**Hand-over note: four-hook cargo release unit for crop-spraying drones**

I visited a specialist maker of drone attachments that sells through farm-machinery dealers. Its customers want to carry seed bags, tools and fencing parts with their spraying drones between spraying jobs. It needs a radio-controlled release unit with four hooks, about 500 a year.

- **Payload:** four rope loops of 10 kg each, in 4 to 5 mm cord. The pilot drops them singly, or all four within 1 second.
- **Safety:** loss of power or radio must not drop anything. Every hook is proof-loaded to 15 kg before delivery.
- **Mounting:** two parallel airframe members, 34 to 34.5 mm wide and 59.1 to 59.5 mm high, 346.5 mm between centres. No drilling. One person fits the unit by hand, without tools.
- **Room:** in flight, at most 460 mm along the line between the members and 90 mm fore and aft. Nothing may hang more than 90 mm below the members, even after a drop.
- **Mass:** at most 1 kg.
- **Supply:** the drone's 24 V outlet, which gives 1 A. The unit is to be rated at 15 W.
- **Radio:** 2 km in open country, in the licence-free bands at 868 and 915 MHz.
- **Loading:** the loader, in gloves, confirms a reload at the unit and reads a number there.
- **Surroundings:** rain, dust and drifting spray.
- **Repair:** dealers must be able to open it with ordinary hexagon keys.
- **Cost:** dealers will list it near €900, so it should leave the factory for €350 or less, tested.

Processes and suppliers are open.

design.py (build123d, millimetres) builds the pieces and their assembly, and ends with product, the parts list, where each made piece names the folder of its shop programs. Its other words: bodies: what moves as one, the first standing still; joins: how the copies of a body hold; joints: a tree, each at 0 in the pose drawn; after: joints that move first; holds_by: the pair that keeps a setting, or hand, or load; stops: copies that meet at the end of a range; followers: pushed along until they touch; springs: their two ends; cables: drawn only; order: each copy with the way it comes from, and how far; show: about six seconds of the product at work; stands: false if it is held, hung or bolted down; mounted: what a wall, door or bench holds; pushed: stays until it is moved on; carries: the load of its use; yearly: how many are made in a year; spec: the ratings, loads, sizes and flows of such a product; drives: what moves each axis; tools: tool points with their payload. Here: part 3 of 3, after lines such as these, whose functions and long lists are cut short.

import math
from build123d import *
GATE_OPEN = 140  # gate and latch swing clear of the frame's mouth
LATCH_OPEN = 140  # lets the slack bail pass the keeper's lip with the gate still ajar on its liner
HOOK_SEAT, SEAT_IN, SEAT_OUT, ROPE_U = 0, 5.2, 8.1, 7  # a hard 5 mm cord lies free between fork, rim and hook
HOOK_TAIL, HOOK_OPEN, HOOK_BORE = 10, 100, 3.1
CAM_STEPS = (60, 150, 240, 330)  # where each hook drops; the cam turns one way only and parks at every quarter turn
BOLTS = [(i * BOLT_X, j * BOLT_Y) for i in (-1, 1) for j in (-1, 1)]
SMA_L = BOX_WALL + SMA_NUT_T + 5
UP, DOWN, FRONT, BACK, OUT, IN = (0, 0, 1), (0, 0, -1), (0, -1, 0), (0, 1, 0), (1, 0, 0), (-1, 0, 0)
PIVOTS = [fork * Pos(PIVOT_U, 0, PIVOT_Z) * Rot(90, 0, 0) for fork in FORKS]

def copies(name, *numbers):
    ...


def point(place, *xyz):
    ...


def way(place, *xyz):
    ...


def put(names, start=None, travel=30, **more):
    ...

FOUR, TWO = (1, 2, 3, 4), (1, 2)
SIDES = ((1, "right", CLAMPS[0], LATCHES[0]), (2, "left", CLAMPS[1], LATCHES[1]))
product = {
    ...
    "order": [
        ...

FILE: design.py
        {"group": "head board", "steps": [put("Head board-1"), put(["Digit-1", "Tact switch-1"], FRONT, 10), put(["Harness socket-1", "Servo socket-1"], BACK, 10)]},
        {"group": "cam", "steps": [put("Cam-1"), put("Cam pin-1", DOWN, 10), put(["Bearing outer-1", "Bearing inner-1"], DOWN, 10)]},
        {"group": "drive", "steps": [
            put("Servo plate-1"),
            put(["Servo case-1", "Servo output-1"], UP, 30),
            put(copies("Servo screw", *TWO), UP, 30),
            put("Servo horn-1", DOWN, 10),
            put("Horn screw-1", DOWN, 10),
            put("@cam", DOWN, 10),
            put(copies("Cam screw", *FOUR), DOWN, 15),
            put(copies("Spacer", *TWO), FRONT, 10),
            put("@head board", FRONT, 15),
            put(copies("Head board screw", *TWO), FRONT, 10)]},
        put("@drive", UP, 30),
        put(copies("Post", 5, 6, 7, 8), UP, 30),
        put("Servo plug-1", UP, 15),  # the cam's zero is stored now, with the rigging pin in
        {"group": "sleeve", "steps": [put("Sleeve-1"), put("Window-1", FRONT, 10), put("Loading key-1", BACK, 10)]},
        put("@sleeve", UP, 70),
        # The harness comes finished and tested, with both grommets on it; its plugs pass the open holes of cap and lid, and the grommets are pushed in after them
        put("Harness plug-1", UP, 15),
        put("Top cap-1", UP, 20),
        put(copies("Cap screw", *FOUR), UP, 20),
        put("Grommet-1", UP, 10),
        {"group": "lid", "steps": [put("Box lid-1"), put("Gasket-1", FRONT, 10)]},
        put("@lid", UP, 10),
        put(copies("Foot screw", *TWO), UP, 40),
        put("Grommet-2", BACK, 10),
        {"group": "main board", "steps": [put("Main board-1"), put("Tact switch-2", FRONT, 10), put(["Harness socket-2", "Power socket-1"], BACK, 10)]},
        {"group": "box", "steps": [
            put("Box body-1"),
            put("Pairing key-1", BACK, 25),
            put("Light pipe-1", FRONT, 10),
            {"group": "jack", "steps": [put("SMA jack-1"), put("SMA seal-1", UP, 12)]},
            {"put": ["@jack"], "path": [[0, 0, -SMA_L - 0.5], [0, 20, 0]]},
            put("SMA nut-1", UP, 10),
            put("@main board", BACK, 25),
            put(copies("Main board screw", *FOUR), BACK, 25),
            put(["Lead-1", "Aircraft plug-1", "Plug seal-1"], BACK, 25),
            {"put": ["Power plug-1"], "path": [[-5.5, 0, 0], [0, 20, 0]]},
            {"put": ["Harness plug-2"], "path": [[5.5, 0, 0], [0, 20, 0]]}]},  # with the box held before its lid, within reach of the harness's loop
        put("@box", FRONT, 30),
        put(copies("Lid screw", *FOUR), BACK, 15),
        *[{"group": f"{side} clamp", "steps": [
            put(f"Clamp frame-{n}"),
            put(f"Tube plug-{n}", way(clamp, *IN), 10),
            put(copies("Plug screw", *range(3 * n - 2, 3 * n + 1)), way(clamp, *OUT), 50),
            put([f"Keeper-{n}", f"Keeper guide-{n}"], way(clamp, *OUT), 10),
            put(copies("Keeper screw", 2 * n - 1, 2 * n), way(clamp, *OUT), 15),
            put(f"Clamp gate-{n}", DOWN, 15),
            put(f"Gate washer-{n}", DOWN, 10),
            put(f"Gate pin-{n}", way(clamp, *BACK), 55),
            put([f"Wide liner-{n}", f"Floor liner-{n}", *copies("Liner", *range(3 * n - 2, 3 * n + 1))], FRONT, 55),
            {"put": [f"Latch base-{n}", f"Latch lever-{n}", f"Latch bail-{n}"], "path": [[0, 0, 6], way(clamp, 20, 0, 0)]},
            put(copies("Latch screw", 2 * n - 1, 2 * n), way(clamp, *OUT), 15)]} for n, side, clamp, _ in SIDES],
        {"group": "beam", "steps": [
            put("Cross tube-1"),
            *[step for n, side, clamp, _ in SIDES for step in (put(f"Tube collar-{n}", way(clamp, *OUT), 15), put(f"@{side} clamp", way(clamp, *OUT), 30))],
            put(copies("Collar screw", *TWO), UP, 25)]},
        put(copies("Saddle", *TWO), UP, 40),
        put("@beam", UP, 80),
        put(copies("Saddle cap", *TWO), UP, 30),
        put(copies("Saddle bolt", *FOUR), UP, 50),
        *[{"put": [f"Lock nut-{n}"], "path": [[0, 0, -8], [x, 0, 0]]} for n, (x, _) in zip(FOUR, BOLTS)],
        put("Antenna-1", UP, 15),
    ],
    "show": [
        *[move for n, step in zip(FOUR, CAM_STEPS) for move in ({"move": {"cam": step}, "seconds": 0.6}, {"move": {f"hook {n}": HOOK_OPEN}, "seconds": 0.5})],
        {"move": {"cam": 360}, "seconds": 0.3},
        {"move": {"right latch": LATCH_OPEN, "left latch": LATCH_OPEN}, "seconds": 0.8},
        {"move": {"right gate": GATE_OPEN, "left gate": GATE_OPEN}, "seconds": 0.9},
    ],
    "carries": [{"on": copies("Hook", *FOUR), "newtons": 392}],
    "stands": False,
    "mounted": copies("Clamp frame", *TWO),
    "spec": {
        "size": [415, 80, None], "grams": 800, "volts": 24, "watts": 15,
        "work": [{"drive": "cam", "by": "motor", "out": "sear 4", "travel": 2.3, "newtons": 75, "rated": 400}],
        "loads": [{"on": f"Hook-{n}", "newtons": 98, "way": DOWN, "at": point(pivot, ROPE_U, HOOK_SEAT, 0)} for n, pivot in zip(FOUR, PIVOTS)],
    },
}
